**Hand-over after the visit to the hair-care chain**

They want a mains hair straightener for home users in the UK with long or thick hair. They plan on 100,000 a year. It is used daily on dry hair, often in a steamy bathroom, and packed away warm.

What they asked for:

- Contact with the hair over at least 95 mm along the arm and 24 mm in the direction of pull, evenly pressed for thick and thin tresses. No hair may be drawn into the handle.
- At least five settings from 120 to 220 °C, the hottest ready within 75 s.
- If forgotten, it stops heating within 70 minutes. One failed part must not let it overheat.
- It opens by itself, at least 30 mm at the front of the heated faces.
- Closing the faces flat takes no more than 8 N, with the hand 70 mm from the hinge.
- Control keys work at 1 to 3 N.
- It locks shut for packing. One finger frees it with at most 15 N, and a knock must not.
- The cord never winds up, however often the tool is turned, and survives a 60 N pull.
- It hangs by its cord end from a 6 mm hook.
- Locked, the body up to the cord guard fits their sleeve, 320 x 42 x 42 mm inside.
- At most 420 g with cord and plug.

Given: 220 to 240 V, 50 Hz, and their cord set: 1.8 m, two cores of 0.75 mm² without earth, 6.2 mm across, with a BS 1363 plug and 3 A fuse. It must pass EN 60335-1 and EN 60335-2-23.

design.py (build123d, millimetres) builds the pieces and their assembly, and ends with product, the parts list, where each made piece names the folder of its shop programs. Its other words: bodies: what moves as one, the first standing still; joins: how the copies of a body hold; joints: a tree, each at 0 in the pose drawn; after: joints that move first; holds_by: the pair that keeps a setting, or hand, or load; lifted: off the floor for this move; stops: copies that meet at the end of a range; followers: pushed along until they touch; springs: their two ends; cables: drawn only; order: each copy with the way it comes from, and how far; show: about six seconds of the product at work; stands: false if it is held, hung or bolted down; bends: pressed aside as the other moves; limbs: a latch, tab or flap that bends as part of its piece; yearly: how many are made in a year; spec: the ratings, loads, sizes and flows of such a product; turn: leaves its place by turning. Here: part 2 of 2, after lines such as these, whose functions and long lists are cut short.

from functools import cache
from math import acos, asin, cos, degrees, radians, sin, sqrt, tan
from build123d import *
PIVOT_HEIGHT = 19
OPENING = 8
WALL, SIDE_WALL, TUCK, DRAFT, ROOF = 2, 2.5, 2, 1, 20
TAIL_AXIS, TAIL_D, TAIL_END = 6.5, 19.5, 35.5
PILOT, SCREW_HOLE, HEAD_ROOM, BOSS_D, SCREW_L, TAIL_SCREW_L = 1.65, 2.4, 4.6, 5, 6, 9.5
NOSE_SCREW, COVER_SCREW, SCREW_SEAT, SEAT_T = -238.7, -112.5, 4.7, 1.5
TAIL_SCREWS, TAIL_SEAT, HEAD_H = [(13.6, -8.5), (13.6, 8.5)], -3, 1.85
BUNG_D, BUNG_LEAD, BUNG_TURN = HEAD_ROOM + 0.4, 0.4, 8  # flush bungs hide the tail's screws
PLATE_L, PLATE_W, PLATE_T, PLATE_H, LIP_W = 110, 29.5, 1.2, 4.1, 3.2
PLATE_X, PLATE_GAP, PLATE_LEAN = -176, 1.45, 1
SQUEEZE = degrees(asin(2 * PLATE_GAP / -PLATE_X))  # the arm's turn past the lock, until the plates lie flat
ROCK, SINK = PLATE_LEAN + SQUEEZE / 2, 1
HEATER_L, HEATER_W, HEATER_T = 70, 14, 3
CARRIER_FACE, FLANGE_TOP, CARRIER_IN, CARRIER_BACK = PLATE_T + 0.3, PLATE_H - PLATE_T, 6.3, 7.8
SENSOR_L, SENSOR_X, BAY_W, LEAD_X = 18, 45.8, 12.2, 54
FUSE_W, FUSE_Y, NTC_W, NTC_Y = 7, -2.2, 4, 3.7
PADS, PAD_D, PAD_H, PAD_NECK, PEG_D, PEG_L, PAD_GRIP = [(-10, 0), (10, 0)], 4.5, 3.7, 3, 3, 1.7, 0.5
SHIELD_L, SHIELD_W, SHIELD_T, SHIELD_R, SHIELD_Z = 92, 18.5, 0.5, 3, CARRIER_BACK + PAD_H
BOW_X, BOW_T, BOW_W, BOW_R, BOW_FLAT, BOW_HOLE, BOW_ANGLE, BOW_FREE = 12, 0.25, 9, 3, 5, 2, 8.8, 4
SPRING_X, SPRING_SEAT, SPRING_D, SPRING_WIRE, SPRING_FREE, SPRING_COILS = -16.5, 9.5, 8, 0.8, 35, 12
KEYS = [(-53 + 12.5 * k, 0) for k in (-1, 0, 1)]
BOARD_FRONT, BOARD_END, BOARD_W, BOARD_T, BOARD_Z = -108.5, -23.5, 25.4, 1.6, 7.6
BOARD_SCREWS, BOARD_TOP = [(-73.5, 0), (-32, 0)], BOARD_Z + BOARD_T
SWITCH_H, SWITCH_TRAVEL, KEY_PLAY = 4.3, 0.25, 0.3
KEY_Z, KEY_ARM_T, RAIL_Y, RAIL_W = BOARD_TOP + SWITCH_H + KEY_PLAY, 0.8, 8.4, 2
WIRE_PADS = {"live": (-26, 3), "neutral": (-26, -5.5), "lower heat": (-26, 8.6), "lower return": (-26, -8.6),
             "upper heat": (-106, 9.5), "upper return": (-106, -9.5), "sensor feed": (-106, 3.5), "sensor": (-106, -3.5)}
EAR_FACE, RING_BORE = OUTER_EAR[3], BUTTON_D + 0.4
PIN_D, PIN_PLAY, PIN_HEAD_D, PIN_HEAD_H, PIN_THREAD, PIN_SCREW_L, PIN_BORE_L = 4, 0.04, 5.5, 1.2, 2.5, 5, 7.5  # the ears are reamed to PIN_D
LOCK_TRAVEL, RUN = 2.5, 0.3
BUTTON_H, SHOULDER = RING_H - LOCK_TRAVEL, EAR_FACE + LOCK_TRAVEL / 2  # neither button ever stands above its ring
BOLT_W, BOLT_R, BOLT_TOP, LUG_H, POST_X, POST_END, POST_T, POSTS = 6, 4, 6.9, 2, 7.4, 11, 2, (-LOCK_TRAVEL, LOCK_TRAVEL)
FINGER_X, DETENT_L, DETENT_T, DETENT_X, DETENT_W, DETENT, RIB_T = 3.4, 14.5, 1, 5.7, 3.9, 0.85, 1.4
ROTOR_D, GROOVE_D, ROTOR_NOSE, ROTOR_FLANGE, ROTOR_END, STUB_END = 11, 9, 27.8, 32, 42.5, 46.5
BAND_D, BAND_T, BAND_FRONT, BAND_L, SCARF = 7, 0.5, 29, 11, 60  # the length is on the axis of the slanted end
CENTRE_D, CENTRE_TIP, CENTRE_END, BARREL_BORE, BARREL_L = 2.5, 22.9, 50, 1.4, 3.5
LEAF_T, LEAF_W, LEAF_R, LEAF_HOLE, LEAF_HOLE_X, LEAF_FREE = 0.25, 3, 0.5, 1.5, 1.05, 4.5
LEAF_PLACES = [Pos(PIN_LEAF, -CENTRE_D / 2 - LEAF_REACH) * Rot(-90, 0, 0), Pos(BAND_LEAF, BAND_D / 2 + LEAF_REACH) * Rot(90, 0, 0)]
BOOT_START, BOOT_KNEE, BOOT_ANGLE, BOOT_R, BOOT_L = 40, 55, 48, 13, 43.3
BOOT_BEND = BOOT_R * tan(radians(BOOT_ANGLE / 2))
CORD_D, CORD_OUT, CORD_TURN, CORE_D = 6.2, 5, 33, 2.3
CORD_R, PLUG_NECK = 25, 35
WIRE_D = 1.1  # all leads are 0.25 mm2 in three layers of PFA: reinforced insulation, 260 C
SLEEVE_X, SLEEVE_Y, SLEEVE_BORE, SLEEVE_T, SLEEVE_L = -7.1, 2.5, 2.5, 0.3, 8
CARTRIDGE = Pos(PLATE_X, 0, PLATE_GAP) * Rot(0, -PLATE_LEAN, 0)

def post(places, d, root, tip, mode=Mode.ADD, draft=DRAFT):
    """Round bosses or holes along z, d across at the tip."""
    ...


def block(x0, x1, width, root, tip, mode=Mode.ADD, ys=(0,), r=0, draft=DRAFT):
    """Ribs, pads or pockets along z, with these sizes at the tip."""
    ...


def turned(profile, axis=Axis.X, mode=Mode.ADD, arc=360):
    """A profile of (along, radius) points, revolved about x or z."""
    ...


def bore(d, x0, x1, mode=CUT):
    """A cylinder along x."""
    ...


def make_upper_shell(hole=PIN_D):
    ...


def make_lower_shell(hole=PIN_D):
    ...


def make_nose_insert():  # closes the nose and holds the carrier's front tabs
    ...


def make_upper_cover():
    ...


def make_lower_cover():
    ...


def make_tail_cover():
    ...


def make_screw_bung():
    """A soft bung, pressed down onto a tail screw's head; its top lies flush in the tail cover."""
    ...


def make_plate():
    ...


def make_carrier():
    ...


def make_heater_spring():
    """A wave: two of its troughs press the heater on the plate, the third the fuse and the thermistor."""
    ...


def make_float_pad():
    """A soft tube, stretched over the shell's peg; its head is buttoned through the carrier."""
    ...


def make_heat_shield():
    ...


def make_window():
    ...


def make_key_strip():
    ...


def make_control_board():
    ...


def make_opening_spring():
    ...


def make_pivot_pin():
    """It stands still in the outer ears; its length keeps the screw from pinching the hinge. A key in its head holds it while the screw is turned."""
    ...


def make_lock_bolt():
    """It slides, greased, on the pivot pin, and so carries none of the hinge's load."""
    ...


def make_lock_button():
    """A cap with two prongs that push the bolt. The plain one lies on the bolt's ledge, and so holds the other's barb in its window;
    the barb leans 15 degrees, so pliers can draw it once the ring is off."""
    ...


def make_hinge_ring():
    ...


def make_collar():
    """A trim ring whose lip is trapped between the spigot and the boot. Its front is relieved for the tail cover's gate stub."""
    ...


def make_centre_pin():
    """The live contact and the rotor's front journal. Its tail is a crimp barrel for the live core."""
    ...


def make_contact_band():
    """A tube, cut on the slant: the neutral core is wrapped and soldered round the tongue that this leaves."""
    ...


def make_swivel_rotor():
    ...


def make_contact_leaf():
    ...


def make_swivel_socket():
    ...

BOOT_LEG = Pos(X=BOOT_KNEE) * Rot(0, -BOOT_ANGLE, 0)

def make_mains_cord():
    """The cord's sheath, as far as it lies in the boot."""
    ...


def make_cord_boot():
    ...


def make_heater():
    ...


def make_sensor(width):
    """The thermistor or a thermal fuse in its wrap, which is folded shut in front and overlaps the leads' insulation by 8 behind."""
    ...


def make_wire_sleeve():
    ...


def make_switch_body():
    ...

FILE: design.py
def make_switch_button():
    with BuildPart() as button:
        post([(0, 0)], 3.5, 2.7, SWITCH_H, draft=0)
    return button.part


def make_screw(length):
    with BuildPart() as screw:
        turned([(-length, 0), (-length, 0.2), (1.8 - length, 1.1), (0, 1.1), (0, 2.1), (1, 2.1), (1.8, 1.4), (1.8, 0)], Axis.Z)
    return screw.part

def make_pivot_screw():
    """ISO 7380, M2.5."""
    r = PIN_THREAD / 2
    with BuildPart() as screw:
        turned([(-PIN_SCREW_L, 0), (-PIN_SCREW_L, r - 0.3), (0.3 - PIN_SCREW_L, r), (0, r), (0, 2.35), (0.2, 2.35), (0.6, 2.15), (1.4, 0.95), (1.4, 0)], Axis.Z)
    return screw.part


def make_plug():
    with BuildPart() as plug:
        with BuildSketch() as outline:
            Trapezoid(54, 46, 80, rotation=-90)
            fillet(outline.vertices(), 7)
        extrude(amount=21)
        add(Pos(Z=PIVOT_HEIGHT - TAIL_AXIS) * bore(10, -PLUG_NECK, -20, Mode.PRIVATE))
        block(-12, -8, 6.35, 21, 38.7, ys=(-11.1, 11.1), draft=0)  # live and neutral
        block(8.2, 16.2, 4, 21, 43.7, draft=0)  # the earth pin only opens the socket's shutters
    return plug.part


def cord_lay():
    places = [BOOT_LEG * Pos(X=BOOT_L + CORD_OUT)]
    dive = degrees(acos((1 + cos(radians(BOOT_ANGLE)) - places[0].position.Z / CORD_R) / 2))
    for r, turn in 4 * [(CORD_R, (BOOT_ANGLE + dive) / 4)] + 3 * [(-CORD_R, -dive / 3)]:
        places.append(places[-1] * Pos(Z=-r) * Rot(0, turn, 0) * Pos(Z=r))
    return places


UPPER = Pos(Z=PIVOT_HEIGHT)
LOWER = UPPER * Rot(180, 0, 0)
ARMS = (UPPER, LOWER)
SWIVEL, SOCKET = UPPER * Pos(Z=-TAIL_AXIS), LOWER * Pos(Z=TAIL_AXIS)
LOCK = UPPER * Pos(Y=-LOCK_TRAVEL / 2)
CORD_LAY = [SWIVEL * place for place in cord_lay()]
PLUG = Pos(X=CORD_LAY[-1].position.X + PLUG_NECK)

if __name__ == "__main__":
    nose, plate, carrier, heater, bow, bung = make_nose_insert(), make_plate(), make_carrier(), make_heater(), make_heater_spring(), make_screw_bung()
    pad, shield, ring, button, fuse = make_float_pad(), make_heat_shield(), make_hinge_ring(), make_lock_button(), make_sensor(FUSE_W)
    switch, plunger, screw, tail_screw = make_switch_body(), make_switch_button(), make_screw(SCREW_L), make_screw(TAIL_SCREW_L)
    sides, head_down = (Rot(90, 0, 0), Rot(0, 0, 180) * Rot(90, 0, 0)), Rot(180, 0, 0)
    arm_screws = [(NOSE_SCREW, 0, SCREW_SEAT), (COVER_SCREW, 0, SCREW_SEAT), (SPRING_X, 0, SPRING_SEAT)]

    assembly = Compound(children=[
        UPPER * make_upper_shell(),  # Upper shell-1
        LOWER * make_lower_shell(),  # Lower shell-1
        UPPER * make_upper_cover(),  # Upper cover-1
        LOWER * make_lower_cover(),  # Lower cover-1
        UPPER * make_tail_cover(),  # Tail cover-1
        *[arm * nose for arm in ARMS],  # Nose insert
        *[arm * CARTRIDGE * plate for arm in ARMS],  # Plate
        *[arm * CARTRIDGE * carrier for arm in ARMS],  # Carrier
        *[arm * CARTRIDGE * Pos(Z=PLATE_T) * heater for arm in ARMS],  # Heater
        *[arm * CARTRIDGE * Pos(BOW_X, 0, PLATE_T + HEATER_T) * bow for arm in ARMS],  # Heater spring
        *[arm * CARTRIDGE * Pos(x, y, CARRIER_BACK) * pad for arm in ARMS for x, y in PADS],  # Float pad
        *[arm * CARTRIDGE * Pos(Z=SHIELD_Z) * shield for arm in ARMS],  # Heat shield
        UPPER * CARTRIDGE * Pos(SENSOR_X, NTC_Y, PLATE_T) * make_sensor(NTC_W),  # Thermistor-1
        LOWER * CARTRIDGE * Pos(SENSOR_X, 0, PLATE_T) * fuse,  # Thermal fuse-1
        UPPER * CARTRIDGE * Pos(SENSOR_X, FUSE_Y, PLATE_T) * fuse,  # Thermal fuse-2
        UPPER * make_window(),  # Window-1
        UPPER * make_key_strip(),  # Key strip-1
        UPPER * Pos(Z=BOARD_Z) * make_control_board(),  # Control board-1
        *[UPPER * Pos(x, y, BOARD_TOP) * switch for x, y in KEYS],  # Switch body
        *[UPPER * Pos(x, y, BOARD_TOP) * plunger for x, y in KEYS],  # Switch button
        UPPER * Pos(SPRING_X, 0, -SPRING_SEAT) * make_opening_spring(),  # Opening spring-1
        *[UPPER * Pos(SLEEVE_X, y) * make_wire_sleeve() for y in (-SLEEVE_Y, SLEEVE_Y)],  # Wire sleeve
        UPPER * sides[0] * make_pivot_pin(),  # Pivot pin-1
        UPPER * sides[1] * Pos(Z=EAR_FACE) * make_pivot_screw(),  # Pivot screw-1
        LOCK * make_lock_bolt(),  # Lock bolt-1
        *[LOCK * side * Pos(Z=SHOULDER) * button for side in sides],  # Lock button
        *[UPPER * side * Pos(Z=EAR_FACE) * ring for side in sides],  # Hinge ring
        SWIVEL * Pos(X=TAIL_END) * Rot(0, 90, 0) * make_collar(),  # Collar-1
        SOCKET * make_swivel_socket(),  # Swivel socket-1
        *[SOCKET * place * make_contact_leaf() for place in LEAF_PLACES],  # Contact leaf
        SWIVEL * make_swivel_rotor(),  # Swivel rotor-1
        SWIVEL * make_centre_pin(),  # Centre pin-1
        SWIVEL * make_contact_band(),  # Contact band-1
        SWIVEL * make_cord_boot(),  # Cord boot-1
        SWIVEL * make_mains_cord(),  # Mains cord-1
        PLUG * make_plug(),  # Plug-1
        *[arm * Pos(place) * head_down * screw for arm in ARMS for place in arm_screws],  # Screw
        *[UPPER * Pos(x, y, BOARD_Z) * head_down * screw for x, y in BOARD_SCREWS],  # Screw
        *[UPPER * Pos(x, y, TAIL_SEAT) * tail_screw for x, y in TAIL_SCREWS],  # Tail screw
        *[UPPER * Pos(x, y, TAIL_SEAT + HEAD_H) * Rot(0, 0, turn) * bung for (x, y), turn in zip(TAIL_SCREWS, (180 + BUNG_TURN, -BUNG_TURN))],  # Screw bung
    ])


def at(frame, x=0, y=0, z=0):
    """A point of an arm, a cartridge or the swivel, in the product."""
    return [round(v, 3) for v in (frame * Pos(x, y, z)).position]


def copies(name, *numbers):
    return [f"{name}-{n}" for n in numbers]


def made(folder, material, finish, **more):
    return {"folder": folder, "material": material, "finish": finish, **more}


def put(*names, way=(0, 0, 1), travel=30, **more):
    return {"put": list(names), "from": list(way), "travel": travel, **more}

def arm_steps(n, name, sensors, way):
    """Builds a cartridge and lays it in its shell. Heater and sensors lie deep in the carrier, clear of the plate as it slides on."""
    c, s = cos(radians(PLATE_LEAN)), sin(radians(PLATE_LEAN))
    rear, front, face, back = [c, 0, -way * s], [-c, 0, way * s], [s, 0, way * c], [-s, 0, -way * c]
    cartridge = [{"put": [f"Carrier-{n}"]}, put(f"Heater-{n}", *sensors, way=face), put(f"Plate-{n}", way=rear, travel=120),
                 put(f"Heater spring-{n}", way=front, travel=120), put(*copies("Float pad", 2 * n - 1, 2 * n), way=back)]
    return [{"put": [f"{name} shell-1"]}, put(f"Heat shield-{n}", way=face),
            {"group": f"{name} cartridge", "steps": cartridge}, put(f"@{name} cartridge", way=face), put(f"Nose insert-{n}", way=(0, 0, way))]


def wire(colour, *stretches, d=WIRE_D):
    """A lead through stretches of (body, frame, points)."""
    stops = [(name, Vector(at(frame, *point))) for name, frame, points in stretches for point in points]
    ways = [(stops[min(k + 1, len(stops) - 1)][1] - stops[max(k - 1, 0)][1]).normalized() for k in range(len(stops))]
    return {"d": d, "finish": f"{colour} plastic", "through": [[name, list(point), list(way)] for (name, point), way in zip(stops, ways)]}


def out_of(side, y, lane, *before):
    """From a sensor's end, or from the heater and along the bay, out through the back of the carrier."""
    return f"{side} cartridge", ARMS[side == "lower"] * CARTRIDGE, [*before, (LEAD_X, y, LEAD_Z if before else LEAD_Z - WIRE_D), (LEAD_X, lane, CARRIER_BACK + WIRE_D)]


def from_heater(y):
    return (HEATER_L / 2, y, LEAD_Z - WIRE_D), (HEATER_L / 2 + 2, y, LEAD_Z + 0.3), (LEAD_X - 2, y, LEAD_Z + 0.1)


def along_lower(y, z):
    """Along the lower arm and under the spring's well."""
    return "lower arm", LOWER, [(COVER_SCREW - 4, y, 12), (-60, y, z), (SPRING_X, y, z)]


def over_hinge(y, z, pad):
    """Up between the cheeks, round the spring's tower, and down onto a pad of the board."""
    side, (x1, y1) = (1 if y > 0 else -1), WIRE_PADS[pad]
    return [("lower arm", UPPER, [(SLEEVE_X - 0.5, y, -10), (SLEEVE_X, y, -SLEEVE_L / 2), (SLEEVE_X, y, SLEEVE_L / 2)]),
            ("upper arm", UPPER, [(-9, y + 2.5 * side, z - 1), (SPRING_X, y + 4.5 * side, z), (x1 + 2, y1, z - 0.5), (x1, y1, BOARD_TOP)])]


def onto_board(lane, pad):
    x, y = WIRE_PADS[pad]
    return "upper arm", UPPER, [(COVER_SCREW - 4, lane, 11.8), (x - 2.5, y, 11.4), (x, y, BOARD_TOP)]


LEAD_Y, LEAD_Z = 5.3, PLATE_T + HEATER_T + WIRE_D
SHEATH_X, SHEATH_Z = BOOT_KNEE - BOOT_BEND + BOOT_R * sin(radians(BOOT_ANGLE - CORD_TURN)), BOOT_R * (1 - cos(radians(BOOT_ANGLE - CORD_TURN)))
PIN_TAG, BAND_TAG = [at(place, LEAF_HOLE_X) for place in LEAF_PLACES]
NYLON = "PA6-GF30 V0"
CHAMPAGNE, COPPER, BLACK = "#cdbfae paint", "copper", "black plastic"
HEATER_LIMIT = 250  # the element runs hotter than the plate that it heats through its wraps
WRAP = "class II by three polyimide wraps of 0.025, 3 kV, laid in heat paste, two reinforced leads"
SWITCH = "tactile switch 6 x 6 x 4.3, surface mount, 1.6 N"
KEY_NAMES, KEY_ROOT = ("power key", "down key", "up key"), RAIL_Y - RAIL_W
KEY_TURN = degrees(asin((KEY_PLAY + SWITCH_TRAVEL) / KEY_ROOT))
DETENT_ROOT = BOLT_R + 0.3
UP, DOWN, NEAR, FAR, REAR = (0, 0, 1), (0, 0, -1), (0, -1, 0), (0, 1, 0), (1, 0, 0)
FLAT = {"upper plate.turn": ROCK, "lower plate.turn": ROCK}

product = {
    "name": "Hair straightener",
    "yearly": 100000,
    "pieces": {
        "Upper shell": made("upper_shell", NYLON, CHAMPAGNE),
        "Lower shell": made("lower_shell", NYLON, CHAMPAGNE),
        "Nose insert": made("nose_insert", "PPS-GF40", "#cdbfae plastic"),
        "Upper cover": made("upper_cover", NYLON, BLACK),
        "Lower cover": made("lower_cover", NYLON, BLACK),
        "Tail cover": made("tail_cover", NYLON, BLACK),
        "Screw bung": made("screw_bung", "silicone", BLACK),
        "Plate": made("plate", "aluminium 6063-T6", "#4a484c paint"),  # a baked ceramic non-stick coat
        "Carrier": made("carrier", "PPS-GF40", BLACK),
        "Heater spring": made("heater_spring", "stainless spring steel 301", "stainless steel", flexible=True),
        "Float pad": made("float_pad", "silicone", "grey rubber"),
        "Heat shield": made("heat_shield", "silicone", "#b9b29c plastic"),
        "Window": made("window", "PC V0", "#3c3c40 plastic"),  # smoked, so that the lamps shine through
        "Key strip": made("key_strip", "PA6 V0", CHAMPAGNE),
        "Control board": made("control_board", "FR4", "green plastic"),  # lacquered once soldered, all but its switches
        "Opening spring": made("opening_spring", "stainless steel 304", "stainless steel"),
        "Pivot pin": made("pivot_pin", "brass C260", "brass"),
        "Lock bolt": made("lock_bolt", "acetal (POM)", BLACK),
        "Lock button": made("lock_button", "ABS", COPPER),
        "Hinge ring": made("hinge_ring", "ABS", COPPER),
        "Collar": made("collar", "ABS", COPPER),
        "Swivel socket": made("swivel_socket", "PBT-GF30 V0", BLACK),
        "Contact leaf": made("contact_leaf", "phosphor bronze", "nickel", flexible=True),
        "Swivel rotor": made("swivel_rotor", NYLON, BLACK),
        "Centre pin": made("centre_pin", "brass C260", "nickel"),
        "Contact band": made("contact_band", "brass C260", "nickel"),
        "Cord boot": made("cord_boot", "PVC", BLACK),
        "Heater": {"bought": f"PTC heater 230 V 32.5 W running, 120 W from cold, 70 x 14 x 3, self-limiting at {HEATER_LIMIT} C, {WRAP}", "material": "ceramic", "finish": "#c98a2b plastic", "grams": 11},
        "Thermistor": {"bought": f"NTC thermistor 100k, 300 C, 1.3 glass bead on the face of a silicone back, 4 s, 18 x 4 x 3, {WRAP}", "material": "silicone", "finish": "#c98a2b plastic", "grams": 0.4},
        "Thermal fuse": {"bought": f"thermal fuse 250 V 3 A 250 C, flat insulated case 7 x 6.5 x 2.6, wrapped to 18 x 7 x 3, {WRAP}", "material": "ceramic", "finish": "#c98a2b plastic", "grams": 0.8},
        "Wire sleeve": {"bought": "silicone glass-fibre cable sleeve, 2.5 bore, 8 long", "material": "silicone", "finish": "black rubber", "grams": 0.05},
        "Switch body": {"bought": SWITCH, "material": "pa6", "finish": BLACK, "grams": 0.25},
        "Switch button": {"bought": SWITCH, "material": "pom", "finish": "grey plastic", "grams": 0.025},
        "Mains cord": {"bought": "mains cord H05VV-F 2 x 0.75 mm2, 1.8 m", "material": "pvc", "finish": BLACK},
        "Plug": {"bought": "BS 1363 mains plug 250 V with 3 A fuse, moulded on its 1.8 m cord", "material": "pvc", "finish": BLACK, "grams": 135},
        "Screw": {"bought": "TAPPING 2.2x6"},
        "Tail screw": {"bought": "TAPPING 2.2x9.5"},
        "Pivot screw": {"bought": "ISO7380 M2.5x5"},
    },
    "bodies": {
        "lower arm": ["Lower shell-1"],
        "upper arm": ["Upper shell-1", "Upper cover-1", "Nose insert-1", "Heat shield-1", "Window-1", "Key strip-1", "Control board-1",
                      *copies("Float pad", 1, 2), *copies("Switch body", 1, 2, 3), *copies("Screw", 1, 2, 3, 7, 8)],
        "upper cartridge": ["Carrier-1", "Plate-1", "Heater-1", "Heater spring-1", "Thermistor-1", "Thermal fuse-2"],
        "lower cartridge": ["Carrier-2", "Plate-2", "Heater-2", "Heater spring-2", "Thermal fuse-1"],
        "lock": ["Lock bolt-1", *copies("Lock button", 1, 2)],
        "cord": ["Swivel rotor-1", "Centre pin-1", "Contact band-1", "Cord boot-1", "Mains cord-1"],
        **{f"plunger {n}": [f"Switch button-{n}"] for n in (1, 2, 3)},
    },
    "joins": [
        *[[f"Plate-{n}", f"Carrier-{n}", "snap"] for n in (1, 2)],
        # each pad is stretched over its peg
        *[[pad, "Upper shell-1" if n < 2 else "Lower shell-1", "press"] for n, pad in enumerate(copies("Float pad", 1, 2, 3, 4))],
        *[[bung, "Tail cover-1", "press"] for bung in copies("Screw bung", 1, 2)],
        *[[switch, "Control board-1", "solder"] for switch in copies("Switch body", 1, 2, 3)],
        *[[button, "Lock bolt-1", "snap"] for button in copies("Lock button", 1, 2)],
        *[[ring, "Lower shell-1", "snap"] for ring in copies("Hinge ring", 1, 2)],
        *[["Swivel socket-1", leaf, "overmould"] for leaf in copies("Contact leaf", 1, 2)],
        *[["Swivel rotor-1", insert, "overmould"] for insert in ("Centre pin-1", "Contact band-1")],
        *[["Cord boot-1", insert, "overmould"] for insert in ("Swivel rotor-1", "Centre pin-1", "Contact band-1", "Mains cord-1")],
    ],
    "joints": [
        {"name": "lock", "type": "slide", "on": "lower arm", "moves": "lock", "at": at(UPPER), "axis": FAR, "range": [0, LOCK_TRAVEL],
         "holds_by": ["Lock bolt-1", "Lower shell-1"]},
        {"name": "arm", "type": "hinge", "on": "lower arm", "moves": "upper arm", "at": at(UPPER), "axis": FAR, "range": [-SQUEEZE, OPENING],
         "after": {"lock": LOCK_TRAVEL, **FLAT}},  # a hard squeeze goes 0.6 degrees further, sinking the plates until the hump lands
        # the plates have no axles: they rock every way on their pads, which also return them
        *[{"name": f"{side} plate", "type": "turn-slide", "on": f"{side} arm", "moves": f"{side} cartridge", "at": at(arm * CARTRIDGE, z=CARRIER_BACK + 0.7),
           "axis": inward, "about": about, "range": {"slide": [0, SINK], "turn": [0, ROCK]}, "holds_by": [pad, carrier]}
          for side, arm, inward, about, pad, carrier in (("upper", UPPER, UP, FAR, "Float pad-1", "Carrier-1"), ("lower", LOWER, DOWN, NEAR, "Float pad-3", "Carrier-2"))],
        {"name": "swivel", "type": "hinge", "on": "lower arm", "moves": "cord", "at": at(SWIVEL, TAIL_END), "axis": REAR, "holds_by": "hand", "lifted": True},
        *[{"name": f"switch {n}", "type": "slide", "on": "upper arm", "moves": f"plunger {n}", "at": at(UPPER, x, y, BOARD_TOP + SWITCH_H), "axis": DOWN,
           "range": [0, SWITCH_TRAVEL]} for n, (x, y) in enumerate(KEYS, 1)],
    ],
    "limbs": [  # each bends along its length; a key has no stop of its own, and follows the finger until its switch bottoms
        *[{"name": name, "of": "Key strip-1", "box": [[x - 3.7, -4, KEY_Z - 1], [x + 3.7, KEY_ROOT, ROOF]], "at": at(UPPER, x, KEY_ROOT, KEY_Z + KEY_ARM_T / 2),
           "axis": REAR, "range": [0, KEY_TURN]} for name, (x, _) in zip(KEY_NAMES, KEYS)],
        {"name": "detent", "of": "Lock bolt-1", "box": [[FINGER_X - 1, -BOLT_W, -DETENT_L - 1], [DETENT_X + 1, BOLT_W, -DETENT_ROOT]],
         "at": at(LOCK, FINGER_X, z=-DETENT_ROOT), "axis": FAR, "range": [0, 7]},
    ],
    "followers": [
        *[{"joint": f"switch {n}", "between": [f"Switch button-{n}", key], "toward": -1} for n, key in enumerate(KEY_NAMES, 1)],
        {"joint": "detent", "between": ["detent", "Lower shell-1"], "toward": -1},
    ],
    "stops": [
        {"joint": "lock", "at": 0, "between": ["Lock button-2", "Lower shell-1"]},
        {"joint": "lock", "at": LOCK_TRAVEL, "between": ["Lock button-1", "Lower shell-1"]},
        {"joint": "arm", "at": OPENING, "between": ["Upper shell-1", "Tail cover-1"]},
        {"joint": "arm", "at": -SQUEEZE, "between": ["Plate-1", "Plate-2"]},
        *[{"joint": joint, "at": 0, "between": [f"Carrier-{n}", f"Nose insert-{n}"]} for n, joint in enumerate(FLAT, 1)],
        *[{"joint": f"{side.lower()} plate.turn", "at": ROCK, "between": [f"Carrier-{n}", f"{side} cover-1"]} for n, side in ((1, "Upper"), (2, "Lower"))],
    ],
    "springs": [{"copy": "Opening spring-1", "from": ["lower arm", at(LOWER, SPRING_X, 0, SPRING_SEAT)], "to": ["upper arm", at(UPPER, SPRING_X, 0, SPRING_SEAT)]}],
    "bends": [["Contact leaf-1", "Centre pin-1"], ["Contact leaf-2", "Contact band-1"]],
    "cables": [
        {"d": CORD_D, "finish": BLACK, "through": [*[["cord", at(place), at(Rot(*place.orientation), 1)] for place in CORD_LAY[:-1]],
                                                    ["lower arm", at(CORD_LAY[-1]), REAR]]},
        # the boot pots both cores and their joints; the other leads are soldered at the board and the tags
        wire("brown", ("cord", SWIVEL, [(SHEATH_X, -1.2, SHEATH_Z), (CENTRE_END, 0, 0)]), d=CORE_D),
        wire("blue", ("cord", SWIVEL, [(SHEATH_X, 1.2, SHEATH_Z), (CENTRE_END - 1.5, 2.9, 0), (ROTOR_END + 2, BAND_D / 2, 0)]), d=CORE_D),
        wire("brown", out_of("lower", -1.6, -1.6), along_lower(-6, 13), ("lower arm", LOWER, [(1, -5.8, 12), (8.3, -5.3, 11), (12.3, -4.7, 10.5)]), ("lower arm", SOCKET, [PIN_TAG])),
        wire("brown", out_of("lower", 1.6, 1.6), ("lower arm", LOWER, [(COVER_SCREW, 4, 12.5), (-60, 0, 14), (SPRING_X, -3.8, 14)]), *over_hinge(1.8, 13.6, "live")),
        wire("blue", ("lower arm", SOCKET, [BAND_TAG]), ("lower arm", LOWER, [(17.5, 4, 11), (12.5, 4, 11.5), (8.3, 5.3, 11.5), (1, 5.6, 11.5), (-4, 5, 12)]), *over_hinge(-1.8, 13.6, "neutral")),
        wire("white", out_of("lower", -LEAD_Y, -LEAD_Y, *from_heater(-LEAD_Y)), along_lower(-7.4, 12), *over_hinge(3.2, 12, "lower heat")),
        wire("white", out_of("lower", LEAD_Y, LEAD_Y, *from_heater(LEAD_Y)), along_lower(7.4, 12), *over_hinge(-3.2, 12, "lower return")),
        wire("white", out_of("upper", LEAD_Y, LEAD_Y, *from_heater(LEAD_Y)), onto_board(7.4, "upper heat")),
        wire("white", ("upper cartridge", UPPER * CARTRIDGE, [*from_heater(-LEAD_Y), (LEAD_X, -LEAD_Y + 1, LEAD_Z - WIRE_D)])),  # the upper fuse is in series with its heater
        wire("white", out_of("upper", -1.6, -3.5), onto_board(-7.4, "upper return")),
        wire("red", out_of("upper", NTC_Y + 0.4, 3.6), onto_board(3.6, "sensor feed")),
        wire("red", out_of("upper", NTC_Y - 1.2, 1.6), onto_board(-3.6, "sensor")),
    ],
    "order": [  # leads are laid, sleeved and soldered before their covers go on, so the arms hang together by them
        *arm_steps(2, "Lower", ["Thermal fuse-1"], 1),
        put("Lower cover-1"), put(*copies("Screw", 4, 5, 6)),
        {"group": "socket", "steps": [{"put": copies("Contact leaf", 1, 2)}, put("Swivel socket-1")]}, put("@socket"),  # moulded over its leaves
        put("Lock bolt-1"), put("Collar-1", way=REAR, travel=10),
        {"group": "cord", "steps": [{"put": ["Centre pin-1", "Contact band-1"]}, put("Swivel rotor-1", way=REAR),
                                    put("Mains cord-1", way=REAR, travel=10), put("Cord boot-1", way=REAR)]},  # rotor and boot are moulded in place
        put("@cord", way=REAR),
        put("Tail cover-1"), put(*copies("Tail screw", 1, 2)), put(*copies("Screw bung", 1, 2)),
        put("Opening spring-1", *copies("Wire sleeve", 1, 2)),
        {"group": "upper arm", "steps": [
            *arm_steps(1, "Upper", ["Thermistor-1", "Thermal fuse-2"], -1),
            put("Window-1", "Key strip-1", way=DOWN),
            {"group": "board", "steps": [{"put": ["Control board-1"]}, *[put(f"Switch body-{n}", f"Switch button-{n}") for n in (1, 2, 3)]]},
            put("@board", way=DOWN), put(*copies("Screw", 7, 8), way=DOWN),
            put("Upper cover-1", way=DOWN), put(*copies("Screw", 1, 2, 3), way=DOWN)]},
        put("@upper arm"),
        put("Pivot pin-1", way=NEAR, travel=40), put("Pivot screw-1", way=FAR),
        put("Hinge ring-1", way=NEAR), put("Hinge ring-2", way=FAR), put("Lock button-1", way=NEAR), put("Lock button-2", way=FAR),
        put("Plug-1"),  # comes on the cord
    ],
    "show": [
        {"move": {"lock": LOCK_TRAVEL}, "seconds": 0.5},
        {"move": {"arm": OPENING}, "seconds": 0.8},
        {"move": {"power key": KEY_TURN}, "seconds": 0.2},
        {"move": {"power key": 0}, "light": True, "seconds": 0.4},
        {"move": {"arm": 0}, "seconds": 0.7},
        {"move": {"arm": -SQUEEZE, **FLAT}, "seconds": 0.4},
        {"move": {"swivel": 360}, "seconds": 1.5},
        {"move": {"arm": 0, **dict.fromkeys(FLAT, 0)}, "seconds": 0.3},
        {"move": {"arm": OPENING}, "seconds": 0.6},
        {"move": {"arm": 0}, "seconds": 0.6},
        {"move": {"lock": 0}, "seconds": 0.4},
    ],
    "stands": False,
    "spec": {"grams": 380, "volts": 230, "watts": 65, "hot": {name: HEATER_LIMIT for name in copies("Heater", 1, 2)}},
}
